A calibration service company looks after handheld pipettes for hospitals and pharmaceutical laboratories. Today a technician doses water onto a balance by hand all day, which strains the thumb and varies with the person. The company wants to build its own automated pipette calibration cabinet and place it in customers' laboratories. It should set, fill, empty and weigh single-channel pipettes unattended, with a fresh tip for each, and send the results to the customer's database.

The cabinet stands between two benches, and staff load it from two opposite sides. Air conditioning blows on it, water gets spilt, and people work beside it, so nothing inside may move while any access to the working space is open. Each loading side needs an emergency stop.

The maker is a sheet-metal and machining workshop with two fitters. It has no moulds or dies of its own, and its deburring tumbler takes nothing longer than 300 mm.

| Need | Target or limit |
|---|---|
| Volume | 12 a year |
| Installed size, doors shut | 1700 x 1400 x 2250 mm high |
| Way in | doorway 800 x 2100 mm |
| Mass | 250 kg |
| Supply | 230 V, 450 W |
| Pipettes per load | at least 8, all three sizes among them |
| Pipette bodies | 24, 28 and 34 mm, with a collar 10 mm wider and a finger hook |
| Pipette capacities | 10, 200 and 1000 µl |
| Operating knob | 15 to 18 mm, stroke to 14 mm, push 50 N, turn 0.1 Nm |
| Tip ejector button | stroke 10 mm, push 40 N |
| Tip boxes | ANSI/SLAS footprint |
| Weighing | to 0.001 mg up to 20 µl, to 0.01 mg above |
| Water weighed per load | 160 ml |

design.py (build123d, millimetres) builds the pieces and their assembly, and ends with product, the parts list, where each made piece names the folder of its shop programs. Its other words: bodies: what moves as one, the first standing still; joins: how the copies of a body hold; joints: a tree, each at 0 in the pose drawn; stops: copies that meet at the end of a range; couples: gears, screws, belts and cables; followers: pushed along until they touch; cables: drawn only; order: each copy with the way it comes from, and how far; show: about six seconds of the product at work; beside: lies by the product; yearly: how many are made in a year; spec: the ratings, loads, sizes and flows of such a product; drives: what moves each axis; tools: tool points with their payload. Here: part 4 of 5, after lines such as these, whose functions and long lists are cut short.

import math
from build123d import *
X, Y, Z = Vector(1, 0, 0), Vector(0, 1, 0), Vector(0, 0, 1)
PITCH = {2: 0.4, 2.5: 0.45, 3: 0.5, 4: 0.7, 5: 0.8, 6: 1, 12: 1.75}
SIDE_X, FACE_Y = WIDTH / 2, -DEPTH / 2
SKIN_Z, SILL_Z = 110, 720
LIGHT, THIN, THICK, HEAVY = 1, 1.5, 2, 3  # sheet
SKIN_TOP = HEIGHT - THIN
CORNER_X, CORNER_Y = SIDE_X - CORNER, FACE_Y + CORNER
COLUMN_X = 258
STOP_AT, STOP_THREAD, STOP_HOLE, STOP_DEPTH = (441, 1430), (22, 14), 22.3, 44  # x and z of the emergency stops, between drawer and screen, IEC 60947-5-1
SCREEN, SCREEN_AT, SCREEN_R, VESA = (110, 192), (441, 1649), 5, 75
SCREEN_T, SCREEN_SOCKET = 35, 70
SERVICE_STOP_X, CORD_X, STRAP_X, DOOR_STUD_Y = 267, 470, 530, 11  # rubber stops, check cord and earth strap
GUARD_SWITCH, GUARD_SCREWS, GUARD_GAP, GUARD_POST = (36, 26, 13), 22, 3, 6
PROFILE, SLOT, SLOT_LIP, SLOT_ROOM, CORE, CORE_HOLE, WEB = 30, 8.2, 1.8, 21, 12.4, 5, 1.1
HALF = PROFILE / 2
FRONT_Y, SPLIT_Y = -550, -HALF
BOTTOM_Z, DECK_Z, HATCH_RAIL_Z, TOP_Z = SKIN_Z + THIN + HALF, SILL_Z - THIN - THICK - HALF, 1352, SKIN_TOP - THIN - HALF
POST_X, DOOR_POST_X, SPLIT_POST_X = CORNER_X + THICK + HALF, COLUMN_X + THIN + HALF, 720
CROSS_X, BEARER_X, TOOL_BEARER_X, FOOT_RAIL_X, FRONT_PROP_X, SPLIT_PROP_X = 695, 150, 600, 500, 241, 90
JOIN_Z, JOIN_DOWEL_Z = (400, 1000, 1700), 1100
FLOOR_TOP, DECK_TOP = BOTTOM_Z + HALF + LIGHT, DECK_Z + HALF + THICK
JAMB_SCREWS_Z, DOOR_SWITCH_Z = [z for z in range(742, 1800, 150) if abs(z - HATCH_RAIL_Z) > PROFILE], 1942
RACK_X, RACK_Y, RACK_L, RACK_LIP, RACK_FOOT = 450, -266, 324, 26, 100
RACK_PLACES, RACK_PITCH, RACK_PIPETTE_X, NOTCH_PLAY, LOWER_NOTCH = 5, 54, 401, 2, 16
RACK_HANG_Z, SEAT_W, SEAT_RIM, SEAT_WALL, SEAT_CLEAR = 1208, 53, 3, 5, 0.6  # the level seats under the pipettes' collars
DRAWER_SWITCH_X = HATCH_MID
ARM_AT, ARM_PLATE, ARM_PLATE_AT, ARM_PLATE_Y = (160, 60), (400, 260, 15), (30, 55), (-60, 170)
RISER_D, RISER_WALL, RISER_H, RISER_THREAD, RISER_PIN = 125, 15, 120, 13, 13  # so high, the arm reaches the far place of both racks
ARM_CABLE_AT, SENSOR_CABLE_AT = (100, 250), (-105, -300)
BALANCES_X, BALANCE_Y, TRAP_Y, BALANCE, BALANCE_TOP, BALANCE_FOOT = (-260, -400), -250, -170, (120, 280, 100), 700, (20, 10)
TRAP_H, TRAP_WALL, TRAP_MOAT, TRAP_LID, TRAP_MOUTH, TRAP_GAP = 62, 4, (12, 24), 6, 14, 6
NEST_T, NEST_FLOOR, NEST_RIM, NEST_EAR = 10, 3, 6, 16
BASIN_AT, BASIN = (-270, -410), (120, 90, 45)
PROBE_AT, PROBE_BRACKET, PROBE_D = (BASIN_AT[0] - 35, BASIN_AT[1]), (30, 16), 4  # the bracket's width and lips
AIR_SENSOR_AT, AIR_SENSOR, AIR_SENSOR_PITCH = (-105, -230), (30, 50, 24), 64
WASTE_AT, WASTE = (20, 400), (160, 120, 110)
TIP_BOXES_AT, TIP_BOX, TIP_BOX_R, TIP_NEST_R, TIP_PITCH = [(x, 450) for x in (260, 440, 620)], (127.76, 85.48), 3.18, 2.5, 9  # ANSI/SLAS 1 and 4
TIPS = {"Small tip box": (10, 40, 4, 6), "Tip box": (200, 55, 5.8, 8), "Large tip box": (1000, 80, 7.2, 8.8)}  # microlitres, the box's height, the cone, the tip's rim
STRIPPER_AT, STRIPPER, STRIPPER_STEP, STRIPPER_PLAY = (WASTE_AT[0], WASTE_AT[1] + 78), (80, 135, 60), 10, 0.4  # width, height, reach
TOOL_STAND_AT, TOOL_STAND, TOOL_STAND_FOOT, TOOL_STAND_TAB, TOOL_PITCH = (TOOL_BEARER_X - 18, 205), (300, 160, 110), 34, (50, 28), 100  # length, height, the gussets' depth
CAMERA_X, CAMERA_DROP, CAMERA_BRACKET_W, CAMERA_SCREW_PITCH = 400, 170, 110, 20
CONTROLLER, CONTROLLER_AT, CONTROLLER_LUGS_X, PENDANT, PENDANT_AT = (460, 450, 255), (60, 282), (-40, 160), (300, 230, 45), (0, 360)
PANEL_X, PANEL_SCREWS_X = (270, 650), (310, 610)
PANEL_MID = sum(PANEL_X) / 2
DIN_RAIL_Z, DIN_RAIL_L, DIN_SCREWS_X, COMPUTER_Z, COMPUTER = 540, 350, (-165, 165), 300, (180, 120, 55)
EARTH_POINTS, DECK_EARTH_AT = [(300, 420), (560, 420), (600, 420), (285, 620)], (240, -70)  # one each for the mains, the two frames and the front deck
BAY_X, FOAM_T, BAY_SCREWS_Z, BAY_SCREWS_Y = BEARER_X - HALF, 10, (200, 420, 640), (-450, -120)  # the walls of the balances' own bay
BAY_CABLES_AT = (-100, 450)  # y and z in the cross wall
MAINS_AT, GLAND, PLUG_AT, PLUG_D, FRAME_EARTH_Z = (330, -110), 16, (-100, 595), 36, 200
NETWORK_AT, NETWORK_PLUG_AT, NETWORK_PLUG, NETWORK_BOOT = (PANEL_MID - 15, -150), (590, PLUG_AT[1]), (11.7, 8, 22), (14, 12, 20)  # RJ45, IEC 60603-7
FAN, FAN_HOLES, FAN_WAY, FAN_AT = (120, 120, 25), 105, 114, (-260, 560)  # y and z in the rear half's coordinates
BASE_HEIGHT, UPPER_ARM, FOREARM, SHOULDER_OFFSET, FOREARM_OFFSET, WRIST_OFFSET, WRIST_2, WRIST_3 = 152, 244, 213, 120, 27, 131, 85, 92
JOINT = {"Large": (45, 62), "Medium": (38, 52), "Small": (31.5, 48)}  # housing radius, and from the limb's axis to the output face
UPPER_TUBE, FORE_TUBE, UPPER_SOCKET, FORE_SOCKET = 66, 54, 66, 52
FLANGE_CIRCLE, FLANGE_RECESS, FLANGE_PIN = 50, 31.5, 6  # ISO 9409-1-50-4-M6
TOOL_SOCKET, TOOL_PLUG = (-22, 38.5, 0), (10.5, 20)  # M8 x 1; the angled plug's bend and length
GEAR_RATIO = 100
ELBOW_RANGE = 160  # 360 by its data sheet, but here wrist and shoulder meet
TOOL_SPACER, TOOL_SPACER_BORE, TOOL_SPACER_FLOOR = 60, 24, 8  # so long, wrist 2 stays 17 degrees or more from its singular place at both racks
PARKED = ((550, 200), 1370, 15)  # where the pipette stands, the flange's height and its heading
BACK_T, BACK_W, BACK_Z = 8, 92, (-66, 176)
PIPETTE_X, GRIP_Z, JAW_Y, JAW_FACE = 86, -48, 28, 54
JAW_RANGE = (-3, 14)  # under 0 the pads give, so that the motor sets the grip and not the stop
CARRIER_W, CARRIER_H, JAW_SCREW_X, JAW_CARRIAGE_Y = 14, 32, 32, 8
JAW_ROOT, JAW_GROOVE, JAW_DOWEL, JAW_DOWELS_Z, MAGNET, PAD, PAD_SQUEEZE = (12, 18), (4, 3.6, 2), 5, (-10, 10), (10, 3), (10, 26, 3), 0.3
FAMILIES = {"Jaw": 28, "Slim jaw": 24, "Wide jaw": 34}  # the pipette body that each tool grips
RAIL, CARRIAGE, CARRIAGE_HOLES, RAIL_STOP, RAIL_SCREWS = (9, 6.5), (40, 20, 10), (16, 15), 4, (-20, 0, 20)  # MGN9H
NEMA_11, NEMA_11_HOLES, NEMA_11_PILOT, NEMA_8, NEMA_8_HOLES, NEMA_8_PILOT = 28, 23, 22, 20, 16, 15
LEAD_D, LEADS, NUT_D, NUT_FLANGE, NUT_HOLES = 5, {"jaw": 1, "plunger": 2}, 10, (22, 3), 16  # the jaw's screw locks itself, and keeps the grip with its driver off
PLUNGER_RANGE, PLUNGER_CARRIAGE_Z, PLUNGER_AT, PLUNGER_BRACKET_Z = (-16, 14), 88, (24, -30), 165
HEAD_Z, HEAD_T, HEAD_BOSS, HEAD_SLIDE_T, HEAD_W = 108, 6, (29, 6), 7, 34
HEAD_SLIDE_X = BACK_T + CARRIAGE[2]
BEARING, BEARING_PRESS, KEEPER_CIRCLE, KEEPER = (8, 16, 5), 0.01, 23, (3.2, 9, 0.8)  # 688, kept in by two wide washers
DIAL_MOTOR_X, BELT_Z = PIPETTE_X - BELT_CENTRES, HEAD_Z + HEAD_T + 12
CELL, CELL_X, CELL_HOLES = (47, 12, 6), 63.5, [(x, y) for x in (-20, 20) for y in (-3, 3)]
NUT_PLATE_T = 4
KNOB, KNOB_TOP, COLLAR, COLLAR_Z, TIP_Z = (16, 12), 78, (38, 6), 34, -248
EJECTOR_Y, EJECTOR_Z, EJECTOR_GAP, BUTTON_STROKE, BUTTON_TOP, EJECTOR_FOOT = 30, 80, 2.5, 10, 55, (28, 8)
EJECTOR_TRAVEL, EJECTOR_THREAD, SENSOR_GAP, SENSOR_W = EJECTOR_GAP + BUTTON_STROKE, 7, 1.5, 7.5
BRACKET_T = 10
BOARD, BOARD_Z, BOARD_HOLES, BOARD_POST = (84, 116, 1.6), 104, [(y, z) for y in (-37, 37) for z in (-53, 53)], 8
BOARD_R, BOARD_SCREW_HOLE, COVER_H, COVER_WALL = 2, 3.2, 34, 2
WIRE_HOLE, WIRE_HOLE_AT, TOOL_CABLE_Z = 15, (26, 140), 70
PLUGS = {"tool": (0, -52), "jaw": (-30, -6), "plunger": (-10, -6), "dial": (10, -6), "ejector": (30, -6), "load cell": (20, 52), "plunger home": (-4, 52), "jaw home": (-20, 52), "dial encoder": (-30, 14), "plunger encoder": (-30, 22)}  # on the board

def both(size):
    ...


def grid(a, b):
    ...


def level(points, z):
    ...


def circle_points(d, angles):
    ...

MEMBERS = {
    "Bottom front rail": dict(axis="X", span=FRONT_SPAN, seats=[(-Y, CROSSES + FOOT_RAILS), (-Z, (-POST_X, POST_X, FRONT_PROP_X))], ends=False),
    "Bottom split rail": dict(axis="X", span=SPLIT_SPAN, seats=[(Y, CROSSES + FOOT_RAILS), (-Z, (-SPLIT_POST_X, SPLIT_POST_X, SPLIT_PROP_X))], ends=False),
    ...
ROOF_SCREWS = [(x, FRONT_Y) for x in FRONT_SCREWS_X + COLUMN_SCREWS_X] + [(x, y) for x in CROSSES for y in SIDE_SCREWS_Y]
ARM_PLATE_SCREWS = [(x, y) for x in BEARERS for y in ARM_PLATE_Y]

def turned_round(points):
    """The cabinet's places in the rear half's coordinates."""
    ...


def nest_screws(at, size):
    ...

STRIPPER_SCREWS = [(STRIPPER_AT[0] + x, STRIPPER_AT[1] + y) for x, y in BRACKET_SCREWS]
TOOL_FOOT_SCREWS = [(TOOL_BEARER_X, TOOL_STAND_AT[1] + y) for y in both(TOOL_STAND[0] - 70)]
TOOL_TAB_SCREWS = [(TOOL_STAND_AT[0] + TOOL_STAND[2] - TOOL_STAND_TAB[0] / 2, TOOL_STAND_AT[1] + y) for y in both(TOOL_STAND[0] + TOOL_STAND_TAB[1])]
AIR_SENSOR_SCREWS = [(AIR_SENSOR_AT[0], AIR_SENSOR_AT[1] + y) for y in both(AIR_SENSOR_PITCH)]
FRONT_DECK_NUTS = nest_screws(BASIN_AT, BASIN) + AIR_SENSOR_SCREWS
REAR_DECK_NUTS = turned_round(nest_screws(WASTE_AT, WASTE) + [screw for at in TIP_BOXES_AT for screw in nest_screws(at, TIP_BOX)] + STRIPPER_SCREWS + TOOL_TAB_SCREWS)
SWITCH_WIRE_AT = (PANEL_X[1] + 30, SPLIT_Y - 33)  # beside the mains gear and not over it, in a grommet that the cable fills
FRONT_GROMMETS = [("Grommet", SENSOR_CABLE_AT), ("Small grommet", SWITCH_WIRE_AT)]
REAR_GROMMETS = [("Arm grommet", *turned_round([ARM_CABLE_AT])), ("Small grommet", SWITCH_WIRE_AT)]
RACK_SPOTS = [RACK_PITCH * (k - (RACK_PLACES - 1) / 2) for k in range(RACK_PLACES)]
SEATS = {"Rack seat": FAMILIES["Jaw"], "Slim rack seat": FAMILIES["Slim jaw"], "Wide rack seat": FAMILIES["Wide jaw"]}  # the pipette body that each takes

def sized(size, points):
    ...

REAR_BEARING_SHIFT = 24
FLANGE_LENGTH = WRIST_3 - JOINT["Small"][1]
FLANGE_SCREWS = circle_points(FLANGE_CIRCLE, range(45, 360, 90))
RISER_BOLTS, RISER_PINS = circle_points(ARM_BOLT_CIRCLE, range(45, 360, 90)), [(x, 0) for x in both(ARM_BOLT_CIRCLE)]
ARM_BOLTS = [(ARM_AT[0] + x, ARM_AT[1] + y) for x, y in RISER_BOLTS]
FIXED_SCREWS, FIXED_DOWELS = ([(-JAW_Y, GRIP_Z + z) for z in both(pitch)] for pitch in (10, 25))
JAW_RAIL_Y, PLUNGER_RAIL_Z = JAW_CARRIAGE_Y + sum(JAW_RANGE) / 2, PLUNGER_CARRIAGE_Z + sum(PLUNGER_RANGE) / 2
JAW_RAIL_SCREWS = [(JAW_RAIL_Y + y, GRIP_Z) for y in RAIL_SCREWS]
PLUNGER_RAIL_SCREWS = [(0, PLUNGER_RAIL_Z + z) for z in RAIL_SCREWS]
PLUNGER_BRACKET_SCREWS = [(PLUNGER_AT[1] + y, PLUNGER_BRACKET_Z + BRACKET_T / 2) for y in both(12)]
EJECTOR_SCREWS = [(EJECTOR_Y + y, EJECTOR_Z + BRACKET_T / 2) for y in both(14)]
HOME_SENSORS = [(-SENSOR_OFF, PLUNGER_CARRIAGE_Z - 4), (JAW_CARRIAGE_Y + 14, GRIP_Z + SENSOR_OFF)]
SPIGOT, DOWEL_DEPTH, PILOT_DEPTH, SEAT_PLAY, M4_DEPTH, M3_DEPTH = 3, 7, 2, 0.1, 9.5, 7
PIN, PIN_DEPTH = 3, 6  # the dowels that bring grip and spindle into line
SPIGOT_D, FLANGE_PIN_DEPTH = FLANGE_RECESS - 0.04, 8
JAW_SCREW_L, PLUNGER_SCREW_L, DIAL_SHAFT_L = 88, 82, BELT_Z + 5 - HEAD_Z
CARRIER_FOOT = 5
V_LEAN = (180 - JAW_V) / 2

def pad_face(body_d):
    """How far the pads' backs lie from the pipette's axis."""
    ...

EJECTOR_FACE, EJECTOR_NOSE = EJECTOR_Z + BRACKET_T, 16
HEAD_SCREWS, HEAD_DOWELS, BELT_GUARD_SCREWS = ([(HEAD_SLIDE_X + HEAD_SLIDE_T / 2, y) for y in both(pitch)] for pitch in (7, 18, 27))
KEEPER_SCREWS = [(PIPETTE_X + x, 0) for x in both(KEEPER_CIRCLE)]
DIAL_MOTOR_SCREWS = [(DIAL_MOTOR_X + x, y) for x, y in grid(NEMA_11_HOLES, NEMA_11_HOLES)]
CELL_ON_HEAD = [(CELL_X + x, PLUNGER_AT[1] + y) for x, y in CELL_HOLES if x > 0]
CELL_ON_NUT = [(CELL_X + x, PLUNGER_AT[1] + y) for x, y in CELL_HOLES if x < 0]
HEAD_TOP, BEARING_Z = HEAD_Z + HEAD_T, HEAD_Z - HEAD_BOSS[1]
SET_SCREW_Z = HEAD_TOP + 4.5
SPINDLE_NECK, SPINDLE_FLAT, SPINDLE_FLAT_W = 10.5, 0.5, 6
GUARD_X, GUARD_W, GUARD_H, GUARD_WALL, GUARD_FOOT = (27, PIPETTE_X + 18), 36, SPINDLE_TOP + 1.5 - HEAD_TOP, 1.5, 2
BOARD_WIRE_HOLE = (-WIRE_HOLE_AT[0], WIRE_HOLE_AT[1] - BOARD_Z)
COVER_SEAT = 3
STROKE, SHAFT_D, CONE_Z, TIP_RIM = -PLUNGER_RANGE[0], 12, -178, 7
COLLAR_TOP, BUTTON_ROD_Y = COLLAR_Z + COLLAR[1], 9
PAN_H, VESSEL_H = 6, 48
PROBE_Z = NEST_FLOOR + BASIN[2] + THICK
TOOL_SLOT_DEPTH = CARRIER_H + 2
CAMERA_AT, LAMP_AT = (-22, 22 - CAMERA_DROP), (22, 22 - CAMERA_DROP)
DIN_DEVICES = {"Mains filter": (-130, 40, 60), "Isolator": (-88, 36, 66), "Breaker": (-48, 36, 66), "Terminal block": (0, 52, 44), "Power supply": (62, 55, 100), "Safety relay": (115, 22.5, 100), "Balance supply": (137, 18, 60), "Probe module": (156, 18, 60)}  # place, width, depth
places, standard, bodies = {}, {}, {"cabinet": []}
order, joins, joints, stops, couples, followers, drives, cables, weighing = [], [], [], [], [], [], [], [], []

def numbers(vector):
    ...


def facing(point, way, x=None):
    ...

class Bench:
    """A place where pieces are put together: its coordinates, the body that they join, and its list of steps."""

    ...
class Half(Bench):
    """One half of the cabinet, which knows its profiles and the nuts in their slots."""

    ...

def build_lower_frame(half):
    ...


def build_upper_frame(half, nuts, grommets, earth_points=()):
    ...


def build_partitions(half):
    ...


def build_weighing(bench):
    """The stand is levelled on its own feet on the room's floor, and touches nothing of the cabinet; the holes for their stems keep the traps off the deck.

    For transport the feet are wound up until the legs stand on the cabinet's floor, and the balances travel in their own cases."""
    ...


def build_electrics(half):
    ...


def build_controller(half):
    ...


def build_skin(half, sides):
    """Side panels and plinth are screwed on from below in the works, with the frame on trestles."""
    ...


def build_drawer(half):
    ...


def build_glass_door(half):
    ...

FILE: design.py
# ---------------------------------------------------------------- arm and effector

ARM_Z = DECK_TOP + ARM_PLATE[2] + RISER_H
ARM_JOINTS = ("base", "shoulder", "elbow", "wrist 1", "wrist 2", "wrist 3")
ARM_SIZES = ("Large", "Large", "Medium", "Small", "Small", "Small")
ARM_RATINGS = {"Large": (54, 108, 180), "Medium": (28, 56, 180), "Small": (9, 18, 360)}  # N m rated and peak, degrees a second; rated is the maker's published maximum, peak only an estimate for motor and gear


def arm_angles(pipette, height, heading, tilt=0):
    """The joint angles that hold the pipette over a place, with the flange at a height, facing a heading."""
    reach = WRIST_3 + TOOL_SPACER + PIPETTE_X
    x, y = (pipette[k] - ARM_AT[k] - reach * turn(math.radians(heading)) for k, turn in enumerate((math.cos, math.sin)))
    out, up = math.sqrt(x * x + y * y - WRIST_OFFSET**2), height - WRIST_2 - ARM_Z - BASE_HEIGHT
    elbow = math.acos((out * out + up * up - UPPER_ARM**2 - FOREARM**2) / (2 * UPPER_ARM * FOREARM))
    shoulder = math.atan2(out, up) - math.atan2(FOREARM * math.sin(elbow), UPPER_ARM + FOREARM * math.cos(elbow))
    base = math.degrees(math.atan2(y, x) + math.atan2(out, WRIST_OFFSET))
    base += 360 * round((heading + 90 - base) / 360)
    return base, math.degrees(shoulder), math.degrees(elbow), -math.degrees(shoulder + elbow), heading - base, tilt


def arm_frames(angles):
    """For each joint the place of its housing and of its output; then the forearm and the tool flange."""
    q, spin = angles, lambda angle: Rot(0, 0, angle)
    foot = Pos(*ARM_AT, ARM_Z + BASE_HEIGHT)
    base = foot * spin(q[0])
    beside = base * facing((SHOULDER_OFFSET, 0, 0), X, Z)
    upper = beside * spin(q[1])
    elbow = upper * Pos(UPPER_ARM, 0, 0)
    forearm = elbow * spin(q[2]) * Pos(0, 0, FOREARM_OFFSET - SHOULDER_OFFSET)
    wrist = forearm * Pos(FOREARM, 0, 0)
    second = wrist * spin(q[3]) * facing((0, 0, WRIST_OFFSET - FOREARM_OFFSET), -X, -Z)
    head = second * spin(-q[4])
    third = head * facing((0, 0, -WRIST_2), X, Z)
    tool = third * spin(-q[5])
    pairs = [(base, foot), (upper, beside), (elbow * spin(180), elbow * spin(q[2])), (wrist * facing((0, 0, 0), -Z, -X), wrist * spin(q[3]) * facing((0, 0, 0), -Z, X)), (second, head), (third, tool)]
    return pairs, forearm, tool * facing((0, 0, -WRIST_3), -X, -Z)


PARKED_ANGLES = arm_angles(*PARKED)
ARM_FRAMES, FOREARM_FRAME, TOOL_FRAME = arm_frames(PARKED_ANGLES)
EFFECTOR_FRAME = TOOL_FRAME * Pos(TOOL_SPACER, 0, 0)
LINKS = ("cabinet", *ARM_JOINTS)
HOUSING_ON = [ARM_JOINTS[0], ARM_JOINTS[1], ARM_JOINTS[1], ARM_JOINTS[2], ARM_JOINTS[3], ARM_JOINTS[4]]
OUTPUT_ON = ["cabinet", ARM_JOINTS[0], *ARM_JOINTS[2:]]
IN_HOUSING = ("joint cap", "joint seal", "output bearing outer ring", "circular spline", "rotor bearing", "stator", "bearing plate", "brake solenoid", "drive board")
ON_OUTPUT = ("output flange", "output bearing inner ring", "flexspline", "output encoder ring")
ON_ROTOR = ("rotor shaft", "wave generator", "rotor", "brake star", "motor encoder disc")


def build_arm(bench):
    mount = bench.aside("arm mount")
    riser = mount.put("Arm riser", Pos(*ARM_AT, ARM_Z - RISER_H))
    mount.at(Pos(*ARM_AT, ARM_Z)).pressed("Dowel 5x20", "ISO2338 5x20", level(RISER_PINS, -RISER_PIN), Z, riser, 30)
    mount.put("Arm plate", Pos(0, 0, DECK_TOP), -Z * 30)
    mount.screws("Sunk", 6, 25, level(ARM_BOLTS, DECK_TOP), -Z)
    bench.bring(mount, Z * 60, -Y * 800)
    for half, spots in ((front, [at for at in ARM_PLATE_SCREWS if at[1] < 0]), (rear, turned_round(at for at in ARM_PLATE_SCREWS if at[1] > 0))):
        half.slot_screws(level(spots, DECK_Z), Z, THICK + ARM_PLATE[2], head="Cap")
    unit = [bench.add("Arm base", Pos(*ARM_AT, ARM_Z)), bench.add("Upper arm tube", ARM_FRAMES[1][0], "shoulder"), bench.add("Forearm elbow", FOREARM_FRAME, "elbow"), bench.add("Forearm tube", FOREARM_FRAME, "elbow"), bench.add("Tool flange", TOOL_FRAME, "wrist 3")]
    for k, (name, size, (housing, output)) in enumerate(zip(ARM_JOINTS, ARM_SIZES, ARM_FRAMES)):
        rotor, shell = f"{name} rotor", Bench(housing, HOUSING_ON[k])
        own = {part: shell.add(f"{size} {part}") for part in IN_HOUSING}
        own |= {part: bench.add(f"{size} {part}", output, OUTPUT_ON[k]) for part in ON_OUTPUT}
        own |= {part: shell.add(f"{size} {part}", body=rotor) for part in ON_ROTOR}
        unit += [*own.values(), shell.add(f"{name.capitalize()} housing"), shell.add(f"{size} rotor bearing", Pos(0, 0, REAR_BEARING_SHIFT * JOINT[size][1] / JOINT["Small"][1]))]
        span = None if k == 5 else ELBOW_RANGE if k == 2 else 360
        bearing = sized(size, [(0, 11)])[0][1]
        shell.joint(name, "hinge", LINKS[k], (0, 0, bearing), Z if k < 3 else -Z, span and (round(-span - PARKED_ANGLES[k], 1), round(span - PARKED_ANGLES[k], 1)))
        shell.joint(rotor, "hinge", HOUSING_ON[k], (0, 0, sized(size, [(0, 40)])[0][1]), Z)
        couples.append({"follows": rotor, "drive": name, "ratio": GEAR_RATIO * (-1 if k == 2 else 1), "between": [own["wave generator"], own["flexspline"]], "unit": True})
        drives.append({"joint": name, "by": [own["stator"], own["rotor"]], **dict(zip(("rated", "peak", "speed"), ARM_RATINGS[size])), "brake": True})
    unit += [bench.add("Slip ring stator", ARM_FRAMES[-1][0], "wrist 2"), bench.add("Slip ring rotor", ARM_FRAMES[-1][1], "wrist 3")]
    bench.step(unit, Z * 100, -X * 300, -Y * 1000)
    for x, y in RISER_BOLTS:
        standard["Cap screw M6x20"] = "ISO4762 M6x20"
        bench.put("Cap screw M6x20", Pos(ARM_AT[0] + x, ARM_AT[1] + y, ARM_Z + 10), Z * 45, Vector(x, y, 0) * 2, Z * 100)


def fit_jaws(bench, family, shift=Location(), bodies_=(None, None)):
    """A pair of jaws, each built aside with its magnet and pads."""
    pairs = []
    for way, body in zip((-1, 1), bodies_):
        tool = bench.aside(f"jaw {sum(len(places.get(name, ())) for name in FAMILIES) + 1}", shift * Pos(0, way * JAW_Y, 0) * Rot(90 - way * 90, 0, 0), body)
        copy = tool.put(family, Location())
        magnet = tool.step([tool.add("Magnet", facing((0, 0, 0), X))], -X * 15)[0]
        pads = []
        for turn in (90 - V_LEAN, 90 + V_LEAN):
            out = Vector(*circle_points(2, [turn])[0])
            middle = Vector(PIPETTE_X - JAW_FACE, -JAW_Y, 0) + out * pad_face(FAMILIES[family])
            pads.append(tool.put("Jaw pad", facing(middle, -out, out.cross(Z)), -Y * 30))
        joins.extend([part, copy, "glue"] for part in (magnet, *pads))
        pairs.append((tool, copy, magnet, pads))
    return pairs


def build_effector(cabinet):
    wrist, arm = Bench(TOOL_FRAME, "wrist 3"), Bench(EFFECTOR_FRAME, "wrist 3")
    spacer = wrist.aside("tool spacer")
    tube = spacer.put("Tool spacer", facing((0, 0, 0), X, Y))
    for x, way in ((FLANGE_PIN_DEPTH, -X), (TOOL_SPACER - FLANGE_PIN_DEPTH, X)):
        spacer.pressed("Dowel 6x14", "ISO2338 6x14", [(x, FLANGE_CIRCLE / 2, 0)], way, tube, 20)
    wrist.bring(spacer, X * 20, Z * 900)
    tool = arm.aside("effector")
    plate = tool.put("Back plate", Location())
    behind = lambda spots: [(0, y, z) for y, z in spots]
    tool.pressed(f"Dowel {PIN}x{2 * PIN_DEPTH}", f"ISO2338 {PIN}x{2 * PIN_DEPTH}", [(BACK_T - PIN_DEPTH, y, z) for y, z in FIXED_DOWELS], X, plate)

    def guide(piece, rail_at, carriage_at, along, body, screws, span):
        pair = tool.step([tool.add(piece, facing((BACK_T, *rail_at), X, along)), tool.add(piece.replace("rail", "carriage"), facing((BACK_T, *carriage_at), X, along), body)], X * 30)
        tool.screws("Cap", 3, 12, behind(screws), -X)
        tool.joint(body, "slide", "wrist 3", (BACK_T + 4, *carriage_at), along, span)
        stops.extend({"joint": body, "at": end, "between": pair} for end in span)

    def lead_screw(bench, name, motor_at, way, nut, rated, peak, speed):
        body, at = f"{name} screw", facing(motor_at, way, X)
        pair = bench.step([tool.add(f"{name.title()} motor", at), tool.add(f"{name.title()} lead screw", at, body)], -way * 110)
        tool.joint(body, "hinge", "wrist 3", motor_at, way)
        couples.append({"follows": body, "drive": name, "ratio": -360 / LEADS[name] * (1 if name == "jaw" else -1), "between": [pair[1], nut], "unit": True})
        drives.append({"joint": name, "by": pair, "rated": rated, "peak": peak, "speed": speed})

    def carrier(piece, y, body):
        group = tool.aside(piece.lower(), Pos(0, 0, GRIP_Z), body)
        copy = group.put(piece, Location())
        group.pressed("Dowel 5x26", "ISO2338 5x26", [(JAW_FACE - DOWEL_DEPTH, y, z) for z in JAW_DOWELS_Z], X, copy)
        magnet = group.put("Magnet", facing((JAW_FACE - MAGNET[1], y, 0), X), X * 15)
        joins.append([magnet, copy, "glue"])
        return group, magnet

    # gripper
    guide("Jaw rail", (JAW_RAIL_Y, GRIP_Z), (JAW_CARRIAGE_Y, GRIP_Z), Y, "jaw", JAW_RAIL_SCREWS, JAW_RANGE)
    tool.step([tool.add("Home sensor", facing((BACK_T, *at), X, along)) for at, along in zip(HOME_SENSORS, (Z, -Y))], X * 20)
    tool.screws("Button", 3, 12, [(BACK_T + 8, *at) for at in HOME_SENSORS], X)
    sliding, sliding_magnet = carrier("Sliding carrier", JAW_Y, "jaw")
    outer = JAW_Y + CARRIER_W / 2
    nut = sliding.put("Jaw nut", facing((JAW_SCREW_X, outer, 0), Y, Z), Y * 20)
    sliding.screws("Cap", 3, 10, [(JAW_SCREW_X, outer + NUT_FLANGE[1], z) for z in both(NUT_HOLES)], Y)
    fixed, fixed_magnet = carrier("Fixed carrier", -JAW_Y, "wrist 3")
    tool.bring(fixed, X * 60)
    tool.screws("Cap", 4, 16, behind(FIXED_SCREWS), -X)
    lead_screw(tool, "jaw", Vector(JAW_SCREW_X, -outer, GRIP_Z), Y, nut, 80, 95, 20)
    tool.screws("Cap", 2.5, 18, [(JAW_SCREW_X + x, CARRIER_W - outer, GRIP_Z + z) for x, z in grid(NEMA_11_HOLES, NEMA_11_HOLES)], Y)
    tool.bring(sliding, Y * 70)
    tool.at(body="jaw").screws("Cap", 3, 8, [(HEAD_SLIDE_X + CARRIER_FOOT, JAW_CARRIAGE_Y + y, GRIP_Z + z) for y, z in grid(*CARRIAGE_HOLES)], X)

    # volume actuator, on the plunger's slide
    guide("Plunger rail", (0, PLUNGER_RAIL_Z), (0, PLUNGER_CARRIAGE_Z), Z, "plunger", PLUNGER_RAIL_SCREWS, PLUNGER_RANGE)
    slide = tool.at(body="plunger")
    head_slide = slide.put("Head slide", Location(), X * 30)
    slide.screws("Button", 3, 10, [(HEAD_SLIDE_X + HEAD_SLIDE_T, y, PLUNGER_CARRIAGE_Z + z) for z, y in grid(*CARRIAGE_HOLES)], X)
    head = tool.aside("head", body="plunger")
    head_plate = head.put("Head plate", Location())
    axis, motor_axis = Pos(PIPETTE_X, 0, 0), Pos(DIAL_MOTOR_X, 0, 0)
    rings = [head.step([head.add("Bearing outer ring", axis * Pos(0, 0, z)), head.add("Bearing inner ring", axis * Pos(0, 0, z), "dial")], -Z * 25) for z in (BEARING_Z + BEARING[2], BEARING_Z)]
    head.step([head.add("Bearing keeper", facing((*at, BEARING_Z), -Z)) for at in KEEPER_SCREWS], -Z * 15)
    head.screws("Button", 3, 6, level(KEEPER_SCREWS, BEARING_Z - KEEPER[2]), -Z)
    dial, driver = head.at(axis, "dial"), head.at(motor_axis, "dial motor")
    spindle = dial.put("Spindle", Location(), -Z * 50)
    joins.extend(join for outer_ring, inner_ring in rings for join in ([outer_ring, head_plate, "press"], [inner_ring, spindle, "press"]))
    cup = dial.put("Soft cup", Pos(0, 0, KNOB_TOP), -Z * 20)
    joins.append([cup, spindle, "glue"])
    motor = head.step([head.add("Dial motor", motor_axis * Pos(0, 0, HEAD_Z)), driver.add("Dial rotor", Pos(0, 0, HEAD_Z))], -Z * 40)
    head.screws("Cap", 2.5, 10, level(DIAL_MOTOR_SCREWS, HEAD_TOP), Z)
    wheels = []
    for bench, piece, shaft, length in ((driver, "Motor pulley", LEAD_D, 4), (dial, "Clutch pulley", BEARING[0], 5)):
        wheels.append(bench.put(piece, Location(), Z * 30))
        bench.screws("Set", 3, length, [(shaft / 2 - SPINDLE_FLAT + length, 0, SET_SCREW_Z)], X)
    belt = head.step([head.add("Belt", axis * Pos(0, 0, BELT_Z))], in_place="wound")[0]  # goes on together with its pulleys, with the motor slid in
    head.put("Load cell", Pos(CELL_X, PLUNGER_AT[1], HEAD_TOP), Z * 30)
    head.screws("Cap", 3, 10, level(CELL_ON_HEAD, HEAD_Z), -Z)
    nut_top = HEAD_TOP + CELL[2] + NUT_PLATE_T
    head.put("Nut plate", Pos(0, 0, HEAD_TOP + CELL[2]), Z * 30)
    head.screws("Cap", 3, 8, level(CELL_ON_NUT, nut_top), Z)
    nut = head.put("Plunger nut", Pos(*PLUNGER_AT, nut_top), Z * 30)
    head.screws("Cap", 3, 8, [(PLUNGER_AT[0] + x, PLUNGER_AT[1], nut_top + NUT_FLANGE[1]) for x in both(NUT_HOLES)], Z)
    tool.bring(head, X * 120)
    slide.pressed(f"Dowel {PIN}x{2 * PIN_DEPTH}", f"ISO2338 {PIN}x{2 * PIN_DEPTH}", level(HEAD_DOWELS, HEAD_Z - PIN_DEPTH), Z, head_slide, 20)
    slide.screws("Cap", 3, 12, level(HEAD_SCREWS, HEAD_TOP), Z)
    slide.put("Belt guard", Pos(0, 0, HEAD_TOP), Z * 80)
    slide.screws("Button", 3, 6, level(BELT_GUARD_SCREWS, HEAD_TOP + GUARD_FOOT), Z)
    dial.joint("dial", "hinge", "plunger", (0, 0, BEARING_Z + BEARING[2]), Z)
    driver.joint("dial motor", "hinge", "plunger", (0, 0, HEAD_Z), Z)
    couples.append({"follows": "dial motor", "drive": "dial", "between": wheels, "belt": belt})
    drives.append({"joint": "dial", "by": motor, "rated": 0.15, "peak": 0.15, "speed": 720})  # the clutch slips there; motor and belt would give 0.19
    lift = tool.aside("plunger drive")
    lift.put("Plunger bracket", Pos(0, 0, PLUNGER_BRACKET_Z))
    lead_screw(lift, "plunger", Vector(*PLUNGER_AT, PLUNGER_BRACKET_Z + BRACKET_T), -Z, nut, 50, 60, 30)
    lift.screws("Cap", 2.5, 14, [(PLUNGER_AT[0] + x, PLUNGER_AT[1] + y, PLUNGER_BRACKET_Z) for x, y in grid(NEMA_11_HOLES, NEMA_11_HOLES)], -Z)
    tool.bring(lift, Z * 110)
    tool.screws("Cap", 4, 16, behind(PLUNGER_BRACKET_SCREWS), -X)

    # tip ejector
    ejector = tool.aside("ejector")
    ejector.put("Ejector bracket", Pos(0, 0, EJECTOR_Z))
    at = facing((PIPETTE_X, EJECTOR_Y, EJECTOR_FACE), -Z, X)
    actuator = ejector.step([ejector.add("Ejector motor", at), ejector.add("Ejector rod", at, "ejector")], Z * 50)
    ejector.screws("Cap", 2, 12, [(PIPETTE_X + x, EJECTOR_Y + y, EJECTOR_Z) for x, y in grid(NEMA_8_HOLES, NEMA_8_HOLES)], -Z)
    foot = ejector.put("Ejector foot", Pos(PIPETTE_X, EJECTOR_Y, BUTTON_TOP + EJECTOR_GAP), -Z * 20, body="ejector")
    tool.bring(ejector, Y * 50)
    tool.screws("Cap", 4, 16, behind(EJECTOR_SCREWS), -X)
    tool.joint("ejector", "slide", "wrist 3", (PIPETTE_X, EJECTOR_Y, EJECTOR_FACE - 8), -Z, (0, EJECTOR_TRAVEL))
    stops.extend({"joint": "ejector", "at": end, "between": actuator} for end in (0, EJECTOR_TRAVEL))
    drives.append({"joint": "ejector", "by": actuator, "rated": 40, "peak": 45, "speed": 10})

    # driver board
    rear_side = tool.at(facing((0, 0, BOARD_Z), -X, -Y))
    rear_side.step([rear_side.add("Board spacer", Pos(*at, 0)) for at in BOARD_HOLES], Z * 20)
    rear_side.put("Effector board", Pos(0, 0, BOARD_POST), Z * 30)
    rear_side.put("Board cover", Location(), Z * 50)
    rear_side.screws("Cap", 3, 20, level(BOARD_HOLES, BOARD_POST + BOARD[2] + COVER_SEAT), Z)
    arm.bring(tool, X * 20, Z * 900)
    arm.screws("Cap", 6, 75, [(BACK_T, y, z) for y, z in FLANGE_SCREWS], X)
    wrist.put("Tool plug", Pos(TOOL_SOCKET), Y * 20)

    for (group, _, magnet, _), other in zip(fit_jaws(arm, "Jaw", Pos(JAW_FACE, 0, GRIP_Z), ("wrist 3", "jaw")), (fixed_magnet, sliding_magnet)):
        arm.bring(group, X * 80)
        joins.append([magnet, other, "magnet"])
    held = arm.aside("pipette", axis)
    unit = held.step([held.add("Pipette body"), held.add("Pipette plunger", body="pipette plunger"), held.add("Pipette button", body="pipette button")])
    joins.append([held.put("Pipette tip", Location(), -Z * 20), unit[0], "press"])
    opened = {copy: arm.way(way) for names, way in ((("jaw",), Y * JAW_RANGE[1]), (("plunger", "dial", "dial motor"), Z * PLUNGER_RANGE[1])) for name in names for copy in bodies[name]}
    arm.bring(held, Y * JAW_RANGE[1] / 2, X * 80, Z * 1100, aside=opened)
    for body, y, travel, copy, pusher in (("pipette plunger", 0, STROKE, unit[1], cup), ("pipette button", BUTTON_ROD_Y + 1, BUTTON_STROKE, unit[2], foot)):
        held.joint(body, "slide", "wrist 3", (0, y, COLLAR_TOP - 5), -Z, (0, travel))
        followers.append({"joint": body, "between": [copy, pusher], "toward": -1})


def build_stations(bench):
    deck = bench.at(Pos(0, 0, DECK_TOP))
    nests = [("Basin nest", BASIN_AT, BASIN, "Water basin"), ("Waste nest", WASTE_AT, WASTE, "Waste container")] + [("Tip nest", at, TIP_BOX, box) for at, box in zip(TIP_BOXES_AT, TIPS)]
    contents = []
    for piece, at, size, content in nests:
        way = (Z * 150, -X * 100, Z * 1250) if at[0] > TOOL_BEARER_X else (Z * 1400,)  # past the top cross rail
        nest_ = deck.put(piece, Pos(*at, 0), *way)
        deck.screws("Button", 4, 16, level(nest_screws(at, size), NEST_T), Z)
        contents.append(deck.put(content, Pos(*at, NEST_FLOOR), *way))
        joins.append([contents[-1], nest_, "rests"])
    deck.put("Tip stripper", Pos(*STRIPPER_AT, 0), Z * 1400)
    deck.screws("Button", 4, 8, level(STRIPPER_SCREWS, HEAVY), Z)
    probe = deck.aside("water probe", Pos(*PROBE_AT, PROBE_Z))
    joins.append([probe.put("Probe bracket", Location()), contents[0], "rests"])
    probe.put("Water probe", Location(), Z * 60)
    probe.parts("Thin nut M6", "ISO4035 M6", [(0, 0, -THICK)], -Z, 50)
    deck.bring(probe, Z * 1400)
    deck.put("Air sensor", Pos(*AIR_SENSOR_AT, 0), Z * 1400)
    deck.screws("Button", 4, 8, level(AIR_SENSOR_SCREWS, THICK), Z)
    stand = deck.put("Tool stand", Pos(*TOOL_STAND_AT, 0), Z * 150, Vector(-100, 30), Z * 1250)
    rear.slot_screws(level(turned_round(TOOL_FOOT_SCREWS), DECK_Z), Z, THICK + HEAVY)
    deck.screws("Button", 4, 8, level(TOOL_TAB_SCREWS, HEAVY), Z)
    for family, k in (("Slim jaw", -1), ("Wide jaw", 1)):
        at = Pos(TOOL_STAND_AT[0] - JAW_GROOVE[0] - (JAW_GROOVE[1] - HEAVY) / 2, TOOL_STAND_AT[1] + k * TOOL_PITCH, TOOL_STAND[1] - TOOL_SLOT_DEPTH + CARRIER_H / 2)
        for group, copy, *_ in fit_jaws(deck, family, at):
            deck.bring(group, Z * 1200)
            joins.append([copy, stand, "rests"])


def build_measuring(bench, balances, seats):
    sets = (("Evaporation trap", "Weighing vessel", "Trap lid"), ("Large evaporation trap", "Weighing cup", "Large trap lid"))
    for balance, x, names in zip(balances, BALANCES_X, sets):
        trap, vessel, lid = (bench.put(piece, Pos(x, TRAP_Y, BALANCE_TOP + z), Z * 1400) for piece, z in zip(names, (0, PAN_H, TRAP_H)))
        joins.extend([[trap, balance, "rests"], [vessel, balance, "rests"], [lid, trap, "rests"]])
        weighing.extend((trap, vessel, lid))
    for y, seat in list(zip(RACK_SPOTS, seats))[1::2]:
        pipette = bench.put("Waiting pipette", Pos(RACK_PIPETTE_X, RACK_Y + y, RACK_HANG_Z - COLLAR_Z), Z * 1100, body="front drawer")
        joins.append([pipette, seat, "rests"])
    camera = bench.aside("camera", Pos(CAMERA_X, SPLIT_Y - HALF, TOP_Z))
    camera.put("Camera bracket", Location())
    for piece, (x, z) in (("Camera", CAMERA_AT), ("Lamp", LAMP_AT)):
        camera.put(piece, Pos(x, -THICK, z), -Y * 40)
        camera.screws("Button", 3, 8, [(x, 0, z + dz) for dz in both(CAMERA_SCREW_PITCH)], Y)
    bench.bring(camera, -Y * 30, Z * 300)
    front.slot_screws([(CAMERA_X + x, SPLIT_Y, TOP_Z) for x in both(60)], -Y, THICK)


cabinet, front, rear = Bench(), Half("front", 0, order), Half("rear", 180, [])
build_lower_frame(front)
build_partitions(front)

balances = build_weighing(cabinet)
build_electrics(front)
build_upper_frame(front, FRONT_DECK_NUTS, FRONT_GROMMETS, [DECK_EARTH_AT])
front.slot_screws([(x, SPLIT_Y, DECK_Z) for x in PANEL_SCREWS_X], -Y, THIN)
front.slot_screws([(BEARER_X, y, DECK_Z) for y in BAY_SCREWS_Y], -X, LIGHT)
build_lower_frame(rear)
build_controller(rear)
build_upper_frame(rear, REAR_DECK_NUTS, REAR_GROMMETS)
# The glass panes travel apart, and are clamped in their hinges once the halves are joined
cabinet.bring(rear, Y * 100)  # each half is levelled by itself first, while the feet at the split can be reached
rear.steps = order
for side in (front, rear):
    side.screws("Cap", 6, 40, [(SPLIT_POST_X, SPLIT_Y - CORE / 2, z) for z in JOIN_Z], -Y)
build_stations(cabinet)
build_arm(cabinet)
build_effector(cabinet)
rack_seats = []
for side, panels in ((front, ("Left side panel", "Right side panel")), (rear, ("Left side panel", "Fan panel"))):
    build_skin(side, panels)
    rack_seats.append(build_drawer(side))
    build_glass_door(side)
build_measuring(cabinet, balances, rack_seats[0])
for side in (front, rear):
    side.put("Roof", Pos(0, 0, SKIN_TOP), Z * 60)
    side.slot_screws(level(ROOF_SCREWS, TOP_Z), Z, 2 * THIN)
    side.plain_members()
cabinet.put("Mains plug", facing((*PLUG_AT, PLUG_D / 2), -X, Z), Y * 100)
cabinet.put("Network plug", facing((*NETWORK_PLUG_AT, NETWORK_BOOT[1] / 2), X, Y), Y * 100)


# ---------------------------------------------------------------- cables
# 230 V, under 10 A: plug (the disconnect from outside), cord, gland, filter, isolator, 30 mA residual current breaker, terminals;
#   from there the arm controller (300 W) and the 24 V supply (100 W).
# Earth: the electrical plate, both frames, the front deck and both service doors have their wires; floors, decks and panels are
#   bonded at their masked screw seats.
# 48 V, 12 A peak, from the controller: through the hollow joints from drive board to drive board; each board drives its
#   joint's motor and brake and reads its two encoders.
# 24 V, 4.2 A: computer (1.5 A), safety relay, fan, lamp and the 12 V converter for the two balances (0.7 A). The computer feeds
#   screens, camera, air sensor and the Pt100 module, which reads the water probe by four wires.
# 24 V, 0.6 A, and RS-485 at the tool socket: the effector board, with a driver for each of the four steppers, the load cell
#   amplifier, and inputs for two home sensors and two encoders. Each driver is set to its own motor's current, and is on only
#   while its axis moves: jaw or plunger take 0.38 A from the rail, the ejector 0.14 A, the dial with the plunger following
#   it 0.42 A. With 0.08 A for logic and sensors that is 0.5 A at most, and at rest no motor warms the pipette.
# Guard switches and stop buttons open the safety relay, and it opens the controller's emergency-stop inputs: the arm stops, then
#   its joints and the tool socket lose their power.
# Network: the computer sends its results to the laboratory's database by a lead through a gland of its own; the plug is crimped on last.
# The ties that hold the cables to the profiles, and the plugs at the split, are left out


def cable(d, finish, corners):
    """Lays a cable along corners, each (body, point), with bends of over three diameters' radius."""
    points = [Vector(point) for _, point in corners]
    legs = [b - a for a, b in zip(points, points[1:])]
    through = [(corners[0][0], points[0], legs[0])]
    for (body, _), point, before, after in zip(corners[1:], points[1:], legs, legs[1:]):
        back = min(3.5 * d * math.tan(math.radians(before.get_angle(after)) / 2) + 1, 0.48 * before.length, 0.48 * after.length)
        through += [(body, point - before.normalized() * back, before), (body, point + after.normalized() * back, after)]
    through.append((corners[-1][0], points[-1], legs[-1]))
    cables.append({"d": d, "finish": finish, "through": [[body, numbers(point), numbers(way.normalized())] for body, point, way in through]})


def on(bench, *points):
    return [(bench.body, bench.point(point)) for point in points]


def terminal(name, side, row, out):
    """A DIN device's terminal, and the point at which its wire turns; row 1 is the upper."""
    x, w, deep = DIN_DEVICES[name]
    x, y, z = PANEL_MID + x + side * w / 4, SPLIT_Y - HALF - THIN - deep + 14, DIN_RAIL_Z + row * 35
    return [(x, y + 2, z), (x, -out, z)]


def port(k, out):
    """One of the computer's sockets, and the point at which its cable turns."""
    x, y, z = PANEL_MID - 75 + 30 * (k % 6), SPLIT_Y - HALF - THIN - COMPUTER[2], COMPUTER_Z + (25 if k < 6 else -25)
    return [(x, y, z), (x, -out, z)]


def lay_cabinet_cables():
    lay = lambda d, finish, *points: cable(d, finish, on(cabinet, *points))
    black, grey, earth = "black rubber", "grey rubber", "green plastic"
    for a, b, row in (("Mains filter", "Isolator", 1), ("Isolator", "Breaker", -1), ("Breaker", "Terminal block", 1)):
        for side, finish in ((-1, "brown plastic"), (1, "blue plastic")):
            lay(2.5, finish, *terminal(a, side, row, 112 + 6 * side), *terminal(b, side, row, 112 + 6 * side)[::-1])
    (x, y), inlet = MAINS_AT, Vector(PANEL_MID + DIN_DEVICES["Mains filter"][0], SPLIT_Y - HALF - THIN - DIN_DEVICES["Mains filter"][2], DIN_RAIL_Z)
    lay(7, black, (*PLUG_AT, PLUG_D / 2), (PLUG_AT[0] + 50, PLUG_AT[1], PLUG_D / 2), (x - 100, PLUG_AT[1], 4), (x, 480, 4), (x, y, 4), (x, y, 200), (x, -270, 260), (x, -270, inlet.Z), inlet)
    (x, z), (front_x, _), (rear_x, _), (deck_x, deck_z) = EARTH_POINTS
    under = Vector(*DECK_EARTH_AT, DECK_TOP - THICK - 1.5)
    lay(2.5, earth, (deck_x - 4, -33, deck_z), (deck_x - 25, -40, deck_z), under + Vector(0, 25, -50), under + Y * 25, under + Y * 4)
    lay(2.5, earth, *terminal("Mains filter", -1, -1, 105), (x, -105, z + 50), (x, -36, z + 35), (x, -33, z + 4))
    lug, lane = Vector(CORNER_X - 0.5, FRONT_Y, FRAME_EARTH_Z), PANEL_X[1] + 6
    to_lug = [lug + Vector(-30, 60, 15), lug + Vector(-8, 15, 4), lug + Vector(-0.5, 4, 0)]
    lay(2.5, earth, (front_x, -33, z - 4), (front_x, -36, z - 25), (front_x + 25, -60, z - 60), (front_x + 25, -60, 215), *to_lug)
    cable(2.5, earth, on(cabinet, (rear_x + 4, -33, z), (rear_x + 25, -38, z), (lane, -40, z - 30), (lane, -40, 260), (lane, 44, 240), (-560, 44, 240)) + on(rear, *to_lug))
    for half in (front, rear):
        door, y, low = half.at(body=f"{half.name} service door"), FACE_Y + DOOR_STUD_Y, SKIN_Z + THIN + 1.5
        cable(2.5, earth, on(half, lug + Vector(-0.5, -4, 0), lug + Vector(-8, -15, 10), lug + Vector(-50, -30, 60)) + on(door, (STRAP_X + 12, y, low + 110), (STRAP_X + 12, y, low), (STRAP_X + 4, y, low)))
        cable(1.5, "stainless steel", on(half, (CORD_X, FRONT_Y - HALF - 1, BOTTOM_Z + 4), (CORD_X, FRONT_Y - HALF - 6, 225)) + on(door, (CORD_X - 10, y, 225), (CORD_X - 10, y, low), (CORD_X - 4, y, low)))  # check cord
    start, x, y, z = terminal("Power supply", 1, -1, 185), THIN + FAN[2] / 2 - SIDE_X, -FAN_AT[0] - FAN[1] / 2, FAN_AT[1]
    lay(3, black, *start, (lane + 40, start[1][1], 280), (lane + 40, 44, 220), (x + 90, 44, 220), (x, y - 60, z), (x, y, z))
    lay(5, black, *terminal("Terminal block", 1, -1, 160), *terminal("Power supply", -1, -1, 160)[::-1])
    lay(4, black, *terminal("Power supply", 1, 1, 150), *terminal("Safety relay", -1, 1, 150)[::-1])
    lay(4, black, *terminal("Power supply", 1, 1, 142), *terminal("Balance supply", -1, 1, 142)[::-1])
    lay(4, grey, *terminal("Probe module", 1, -1, 200), *port(1, 200)[::-1])
    lay(4, black, *terminal("Power supply", 1, -1, 170), *port(5, 170)[::-1])

    wall, top = CONTROLLER_AT[1] - CONTROLLER[1] / 2, FLOOR_TOP + CONTROLLER[2]
    for d, finish, start, x, z in ((7, black, terminal("Terminal block", -1, -1, 190), 230, 370), (5, "yellow plastic", terminal("Safety relay", -1, -1, 215), 205, 345), (5, grey, port(0, 130), 180, COMPUTER_Z + 25)):
        lay(d, finish, *start, (x, start[1][1], z), (x, wall, z))
    gland = Vector(ARM_AT[0], ARM_AT[1] + JOINT["Large"][0] + 30, ARM_Z + 22)
    lay(7, black, (ARM_CABLE_AT[0], 120, top), (ARM_CABLE_AT[0], 120, 540), (*ARM_CABLE_AT, 600), (*ARM_CABLE_AT, gland.Z), gland + Y * 50, gland)
    x, y = PENDANT_AT[0] + PENDANT[0] / 2, PENDANT_AT[1]
    hank = [(x + u, v, top + 25 + 4 * k) for k, (u, v) in enumerate([(125, y), (125, 90), (35, 90), (35, 490), (125, 490), (125, 90), (35, 90), (35, 490), (80, 490), (80, y - 200)])]
    lay(6, black, (x, y, top + 25), *hank, (*hank[-1][:2], top))  # over 2 m, so that the pendant can be brought out

    # data and 12 V for the balances, hanging slack, and both sensors: side by side through the cross partition
    ways = [[(BAY_X + u, BAY_CABLES_AT[0] + v, BAY_CABLES_AT[1] + w) for u in both(90)] for v, w in circle_points(11, range(0, 360, 60))]
    for k, x in enumerate(BALANCES_X):
        y = BALANCE_Y + BALANCE[1] / 2
        for n, (d, finish, end) in enumerate(((4, grey, port(6 + k, 150 + 10 * k)), (4, black, terminal("Balance supply", 2 * k - 1, -1, 225 + 10 * k)))):
            out, low = y + 30 + 18 * k + 8 * n, 380 - 20 * k
            lay(d, finish, (x + 20 * n, y, 640), (x + 20 * n, out, 640), (x + 50, out, low), (-100, out, low), *ways[2 * k + n], (270, end[1][1], end[1][2] - 30), *end[::-1])
    (x, y), (gx, gy), probe = PROBE_AT, SENSOR_CABLE_AT, DECK_TOP + PROBE_Z + 12
    slack = [(x - 45, y + 30, probe + 22), (x - 60, y + 110, DECK_TOP + 2), (x + 40, y + 150, DECK_TOP + 2), (gx - 50, gy - 30, DECK_TOP + 2), (gx - 30, gy, DECK_TOP + 18)]
    lay(3, grey, (x, y, probe), (x, y, probe + 22), *slack, (gx - 4, gy, DECK_TOP + 18), (gx - 4, gy, 480), *ways[4], (270, -245, 470), *terminal("Probe module", -1, -1, 245)[::-1])
    lay(3, grey, (gx + 4, AIR_SENSOR_AT[1] - AIR_SENSOR[1] / 2, DECK_TOP + 16), (gx + 4, gy, DECK_TOP + 16), (gx + 4, gy, 500), *ways[5], (270, -200, 400), *port(2, 200)[::-1])

    # camera and lamp: up between the split post and the side panel
    riser = (SPLIT_POST_X + HALF + SIDE_X - THIN) / 2
    for (x, z), y, start in ((CAMERA_AT, -24, port(4, 120)), (LAMP_AT, -14, terminal("Power supply", -1, 1, 175))):
        high, out = TOP_Z - 70 + y, SPLIT_Y - HALF - 18
        lay(4, black, *start, (riser - 22, start[1][1], 620 - y), (riser, y, 660), (riser, y, high - 40), (riser, out - 22, high), (CAMERA_X + x, out - 22, high), (CAMERA_X + x, out, TOP_Z + z + 50), (CAMERA_X + x, out, TOP_Z + z + 20))

    # screens, stop buttons and guard switches: up inside the drawer corner
    for k, half in enumerate((front, rear)):
        corner, behind, high = POST_X + 40, FRONT_Y + 45, SCREEN_AT[1] - SCREEN_SOCKET
        screen = on(half, (corner, FRONT_Y - 5, 200), (corner, FRONT_Y - 5, high - 60), (corner, behind, high), (SCREEN_AT[0], behind, high), (SCREEN_AT[0], FACE_Y + SCREEN_T - 7, high))
        door = on(half, (corner + 12, FRONT_Y - 5, 180), (corner + 12, FRONT_Y - 5, DOOR_SWITCH_Z - 60), (corner - 10, behind, DOOR_SWITCH_Z), (COLUMN_X - 8, behind, DOOR_SWITCH_Z), (COLUMN_X - 8, FRONT_Y + GUARD_SWITCH[1] - HALF, DOOR_SWITCH_Z))
        drawer = on(half, (*SWITCH_WIRE_AT, 650), (*SWITCH_WIRE_AT, DECK_TOP + 24), (SWITCH_WIRE_AT[0] - 40, SPLIT_Y, DECK_TOP + 12), (DRAWER_SWITCH_X + GUARD_SWITCH[0] / 2, SPLIT_Y, DECK_TOP + 12))
        beside, through, down = corner - 12, high - 6, FACE_Y + THIN + STOP_DEPTH - 15  # through the screen's grommet, and down to the contacts
        stop = on(half, (beside, FRONT_Y - 5, 160), (beside, FRONT_Y - 5, through - 60), (beside, behind, through), (STOP_AT[0], behind, through), (STOP_AT[0], FRONT_Y - 3, through), (STOP_AT[0], down, STOP_AT[1] + 45), (STOP_AT[0], down, STOP_AT[1] + 15))
        for n, (d, finish, start, end) in enumerate(((5, "light grey plastic", port(10 + k, 130 + 20 * k), screen), (4.5, "yellow plastic", terminal("Safety relay", 1, -1, 150 + 15 * k), door), (4.5, "yellow plastic", terminal("Safety relay", 1, 1, 150 + 15 * k), drawer), (4.5, "yellow plastic", terminal("Safety relay", -1, -1, 180 + 15 * k), stop))):
            x, y, z = end[0][1]
            low, gap = 200 - 15 * n, PANEL_X[1] + 12 + 12 * n
            between = [(gap, start[1][1], low + 50), (gap, 44, low), (x, 44, low)] if k else [(x, start[1][1], z)]
            cable(d, finish, on(cabinet, *start, *between) + end)

    # network: down through the floor, and out under the rear plinth like the mains cord
    (x, y), plug = NETWORK_AT, Vector(*NETWORK_PLUG_AT, NETWORK_BOOT[1] / 2)
    lay(6, grey, *port(8, 120), (x, y, FLOOR_TOP + 40), (x, y, 4), (x, plug.Y, 4), plug - X * 40, plug)


def lay_arm_cables():
    def spot(k, *points):
        """Points of joint k by x, y and depth, on its housing."""
        return on(Bench(ARM_FRAMES[k][0], HOUSING_ON[k]), *((u, v, z) for x, y, w in points for (u, z), (v, _) in [sized(ARM_SIZES[k], [(x, w), (y, w)])]))

    def bore(k):
        """From beyond the output flange, through the hollow shaft, to the board."""
        face = JOINT[ARM_SIZES[k]][1]
        return on(Bench(ARM_FRAMES[k][1], OUTPUT_ON[k]), (0, 0, -face)) + spot(k, (0, 0, 95), (8, -17, 95), (8, -17, 90))

    def side(k):
        """From the limb's socket, past the stator, to the board."""
        return spot(k, (29, 0, 52), (27.5, 0, 70), (22, 0, 95), (8, 17, 96), (8, 17, 90))

    def mouth(k, reach):
        return on(Bench(ARM_FRAMES[k][0], HOUSING_ON[k]), (reach, 0, 0))

    forearm, base = Bench(FOREARM_FRAME, "elbow"), cabinet.at(Pos(*ARM_AT, ARM_Z))
    cable(5, "black rubber", on(base, (0, JOINT["Large"][0] + 30, 22), (0, 0, 22)) + bore(0))
    runs = [
        (4, side(0)[::-1] + bore(1)),
        (4, side(1)[::-1] + mouth(1, UPPER_SOCKET) + mouth(2, FORE_SOCKET) + side(2)),
        (3, bore(2)[::-1] + on(forearm, (0, 0, 0)) + mouth(3, FORE_SOCKET) + side(3)),
        (3, bore(3)[::-1] + side(4)),
        (3, bore(4)[::-1] + side(5)),
        (2.5, spot(5, (0, 0, 92), (0, 0, 97), (8, -17, 96), (8, -17, 90))),
        (2.5, on(Bench(TOOL_FRAME, "wrist 3"), (-FLANGE_LENGTH - 76, 0, 0), (TOOL_SOCKET[0], 0, 0), TOOL_SOCKET)),
    ]
    for d, corners in runs:
        cable(d, "black rubber", corners)


def lay_effector_cables():
    wrist, tool, head = Bench(TOOL_FRAME, "wrist 3"), Bench(EFFECTOR_FRAME, "wrist 3"), Bench(EFFECTOR_FRAME, "plunger")
    board = tool.at(facing((0, 0, BOARD_Z), -X, -Y))
    plug, high = BOARD_POST + BOARD[2] + 6, COVER_H - 6
    x, y = TOOL_SOCKET[0], TOOL_SOCKET[1] + TOOL_PLUG[0]
    cable(4, "black rubber", on(wrist, TOOL_SOCKET, (x, y, 0), (x, y, 36)) + on(tool, (x, y + 20, TOOL_CABLE_Z), (x, 30, TOOL_CABLE_Z)) + on(board, (*PLUGS["tool"], high), (*PLUGS["tool"], plug)))
    x, y = PLUNGER_AT
    ends = {
        "ejector": on(tool, (40, 32, 136), (58, EJECTOR_Y, 108), (PIPETTE_X - NEMA_8 / 2, EJECTOR_Y, 108)),
        "plunger": on(tool, (x, 26, 195), (x, y + NEMA_11 / 2, 195)),
        "plunger encoder": on(tool, (x + 8, 30, 232), (x + 8, y + NEMA_11 / 2, 232)),
        "jaw": on(tool, (20, 48, 110), (20, 48, 34), (JAW_SCREW_X, -60, 24), (JAW_SCREW_X, -60, GRIP_Z + NEMA_11 / 2)),
        "jaw home": on(tool, (12, 46, 115), (12, 46, 60), (12, 32, 0), (12, 32, HOME_SENSORS[1][1] + SENSOR_W / 2)),
        "plunger home": on(tool, (12, 10, 152), (12, HOME_SENSORS[0][0], 146), (12, HOME_SENSORS[0][0], HOME_SENSORS[0][1] + 5)),
        "dial": on(tool, (50, 20, 162), (54, -52, 170)) + on(head, (DIAL_MOTOR_X + 6, -56, 85), (DIAL_MOTOR_X + 6, -NEMA_11 / 2, 85)),
        "dial encoder": on(tool, (45, 16, 158), (47, -58, 165)) + on(head, (DIAL_MOTOR_X - 4, -62, 70), (DIAL_MOTOR_X - 4, -NEMA_11 / 2, 70)),
        "load cell": on(tool, (56, 24, 166), (70, -54, 176)) + on(head, (CELL_X + 14, -58, HEAD_TOP + 3), (CELL_X + 14, y - CELL[1] / 2, HEAD_TOP + 3)),
    }
    for (name, end), (u, v) in zip(ends.items(), circle_points(WIRE_HOLE - 6, range(0, 360, 360 // len(ends)))):
        hole = (BOARD_WIRE_HOLE[0] + u, BOARD_WIRE_HOLE[1] + v)
        cable(2.5, "black rubber", on(board, (*PLUGS[name], plug), (*PLUGS[name], high), (*hole, high), (*hole, -BACK_T - 12)) + end)


lay_cabinet_cables()
lay_arm_cables()
lay_effector_cables()


# ---------------------------------------------------------------- pieces

WHITE, DARK, ALU = "#e4e4e2 paint", "#3c4046 paint", "anodised aluminium"
SHEET_ALU, BLOCK_ALU, PROFILE_ALU, STAINLESS, ACETAL = "aluminium 5052-H32", "aluminium 6061-T6", "aluminium 6063-T6", "stainless steel 304", "acetal (POM)"
MADE = [
    (PROFILE_ALU, ALU, [*MEMBERS, "Hinge spacer", "Arm riser"]),
    (SHEET_ALU, WHITE, ["Hinge corner", "Drawer corner", "Left side panel", "Right side panel", "Fan panel", "Front panel", "Column panel", "Column liner", "Header", "Roof", "Service door", "Hatch"]),
    (SHEET_ALU, DARK, ["Plinth", "Rack", "Drip pan", "Drawer tray", "Tool stand", "Camera bracket"]),
    (SHEET_ALU, "black paint", ["Sill strip"]),
    (SHEET_ALU, ALU, ["Front floor", "Rear floor", "Front deck", "Rear deck"]),
    (SHEET_ALU, "aluminium", ["Split partition", "Cross partition", "Drip shield"]),
    (STAINLESS, "stainless steel", ["Latch plate", "Tip stripper", "Probe bracket"]),
    ("stainless steel 303", "stainless steel", ["Spindle"]),
    ("galvanised steel DX51D", "zinc steel", ["Electrical plate"]),
    ("mild steel S235", DARK, ["Stand leg", "Stand rail"]),
    (BLOCK_ALU, ALU, ["Pivot block", "Arm plate", "Tool spacer", "Back plate", "Fixed carrier", "Sliding carrier", "Plunger bracket", "Ejector bracket", "Head slide", "Head plate", "Nut plate"]),
    (BLOCK_ALU, ALU, ["Evaporation trap", "Trap lid", "Large evaporation trap", "Large trap lid"]),
    (ACETAL, "black plastic", ["Basin nest", "Waste nest", "Tip nest", "Ejector foot"]),
    ("PA12", "light grey plastic", [*FAMILIES, "Board cover", "Belt guard"]),
    ("PA12", "#3c4046 plastic", [*SEATS]),
    ("rubber NBR", "black rubber", ["Jaw pad"]),
    ("FR4", "green plastic", ["Effector board"]),
]


def threads(d, points, way, depth, male=False, pitch=None):
    return [{"male": male, "d": d, "pitch": pitch or PITCH[d], "from": numbers(at), "to": numbers(Vector(at) + way * depth)} for at in points]


def bought(name, material, finish, grams=None, *thread_lists, **words):
    return {"bought": name, "material": material, "finish": finish, **({"grams": grams} if grams else {}), **({"threads": sum(thread_lists, [])} if thread_lists else {}), **words}


ARM = "UR3e six-axis collaborative arm, 3 kg, 500 mm: 48 V servo motors with strain wave gears 100:1, brakes, encoders and drive boards"
ARM_STEEL, ARM_ALU, ARM_GREY, ARM_BLUE = ("steel", "steel"), ("aluminium", "aluminium"), ("aluminium", "#7c8084 paint"), ("PC-ABS", "#7fb2d6 plastic")
JOINT_PARTS = {  # grams in the small joint
    "joint cap": (ARM_BLUE, 22), "joint seal": (("acetal", "black plastic"), 3), "output flange": (ARM_ALU, 56), "output bearing inner ring": (ARM_STEEL, 56), "output bearing outer ring": (ARM_STEEL, 92),
    "circular spline": (ARM_STEEL, 90), "flexspline": (ARM_STEEL, 20), "wave generator": (ARM_STEEL, 34), "rotor shaft": (ARM_STEEL, 34), "rotor bearing": (ARM_STEEL, 8), "rotor": (("steel", "blackened steel"), 50),
    "stator": (("copper", "copper"), 125), "bearing plate": (ARM_ALU, 19), "brake star": (ARM_STEEL, 9), "brake solenoid": (("steel", "blackened steel"), 8), "motor encoder disc": (("glass", "chrome"), 2),
    "output encoder ring": (("ferrite", "black plastic"), 3), "drive board": (("FR4", "green plastic"), 24),
}
JOINT_WEIGHT = {"Large": 2.45, "Medium": 1.55, "Small": 1}
ARM_LINKS = {"Arm base": 1700, "Base housing": 370, "Shoulder housing": 560, "Elbow housing": 380, "Wrist 1 housing": 200, "Wrist 2 housing": 200, "Wrist 3 housing": 150, "Forearm elbow": 290}
MOTOR_THREADS = threads(2.5, level(grid(NEMA_11_HOLES, NEMA_11_HOLES), 0), -Z, 5)
CARRIAGE_THREADS = threads(3, level(grid(*CARRIAGE_HOLES), CARRIAGE[2]), -Z, 3.5)
RAIL_THREADS = threads(3, [(x, 0, 0) for x in RAIL_SCREWS], Z, 5.5)
HINGE, LATCH, LOCK = "clamp hinge for 6 mm glass with gaskets and bushes, 120 degree stop", "folding T-handle latch with key lock", "quarter-turn cam lock, 19 mm"
SLIDE_UNIT, PIPETTE, BEARING_688 = "full-extension telescopic slide 36 x 19 x 500 with hold-in detent, 250 N a pair lying flat", "single-channel pipette 100 to 1000 microlitres", "BEARING 688"
JAW_DRIVE, PLUNGER_DRIVE = (f"NEMA 11 stepper motor 1 A 0.14 Nm with {more}lead screw {LEAD_D} x {LEADS[name]} x {length} and nut" for name, more, length in (("jaw", "", JAW_SCREW_L), ("plunger", "encoder, ", PLUNGER_SCREW_L)))
JAW_GUIDE, PLUNGER_GUIDE = (f"miniature linear guide MGN9H with end stops, {end - start} mm travel" for start, end in (JAW_RANGE, PLUNGER_RANGE))
DIAL_DRIVE, EJECTOR_DRIVE = "NEMA 11 stepper motor 0.67 A 0.09 Nm with encoder", "NEMA 8 captive stepper motor linear actuator 0.5 A 45 N"
STOP_UNIT = "latching emergency stop button 40, M22, with a block of two break contacts"
BLACK_STEEL, STEEL, GREY_CASE = ("steel", "blackened steel"), ("stainless steel", "stainless steel"), ("PC-ABS V0", "light grey plastic")

pieces = {name: {"folder": name.lower().replace(" ", "_"), "material": material, "finish": finish} for material, finish, names in MADE for name in names}
pieces |= {name: {"bought": size} for name, size in standard.items()}
pieces |= {f"{size} {part}": bought(ARM, *look, round(grams * weight)) for size, weight in JOINT_WEIGHT.items() for part, (look, grams) in JOINT_PARTS.items()}
pieces |= {name: bought(ARM, *ARM_GREY, grams) for name, grams in ARM_LINKS.items()}
pieces |= {
    "Upper arm tube": bought(ARM, *ARM_ALU, 260),
    "Forearm tube": bought(ARM, *ARM_ALU, 170),
    "Tool flange": bought(ARM, *ARM_ALU, 175, threads(6, [(0, y, z) for y, z in FLANGE_SCREWS], -X, 11), threads(8, [TOOL_SOCKET], -Y, 6, True, 1)),
    "Tool plug": bought("angled plug M8, eight pins, with lead", "TPU", "black plastic", 8, threads(8, [(0, -5, 0)], Y, 5.5, pitch=1)),
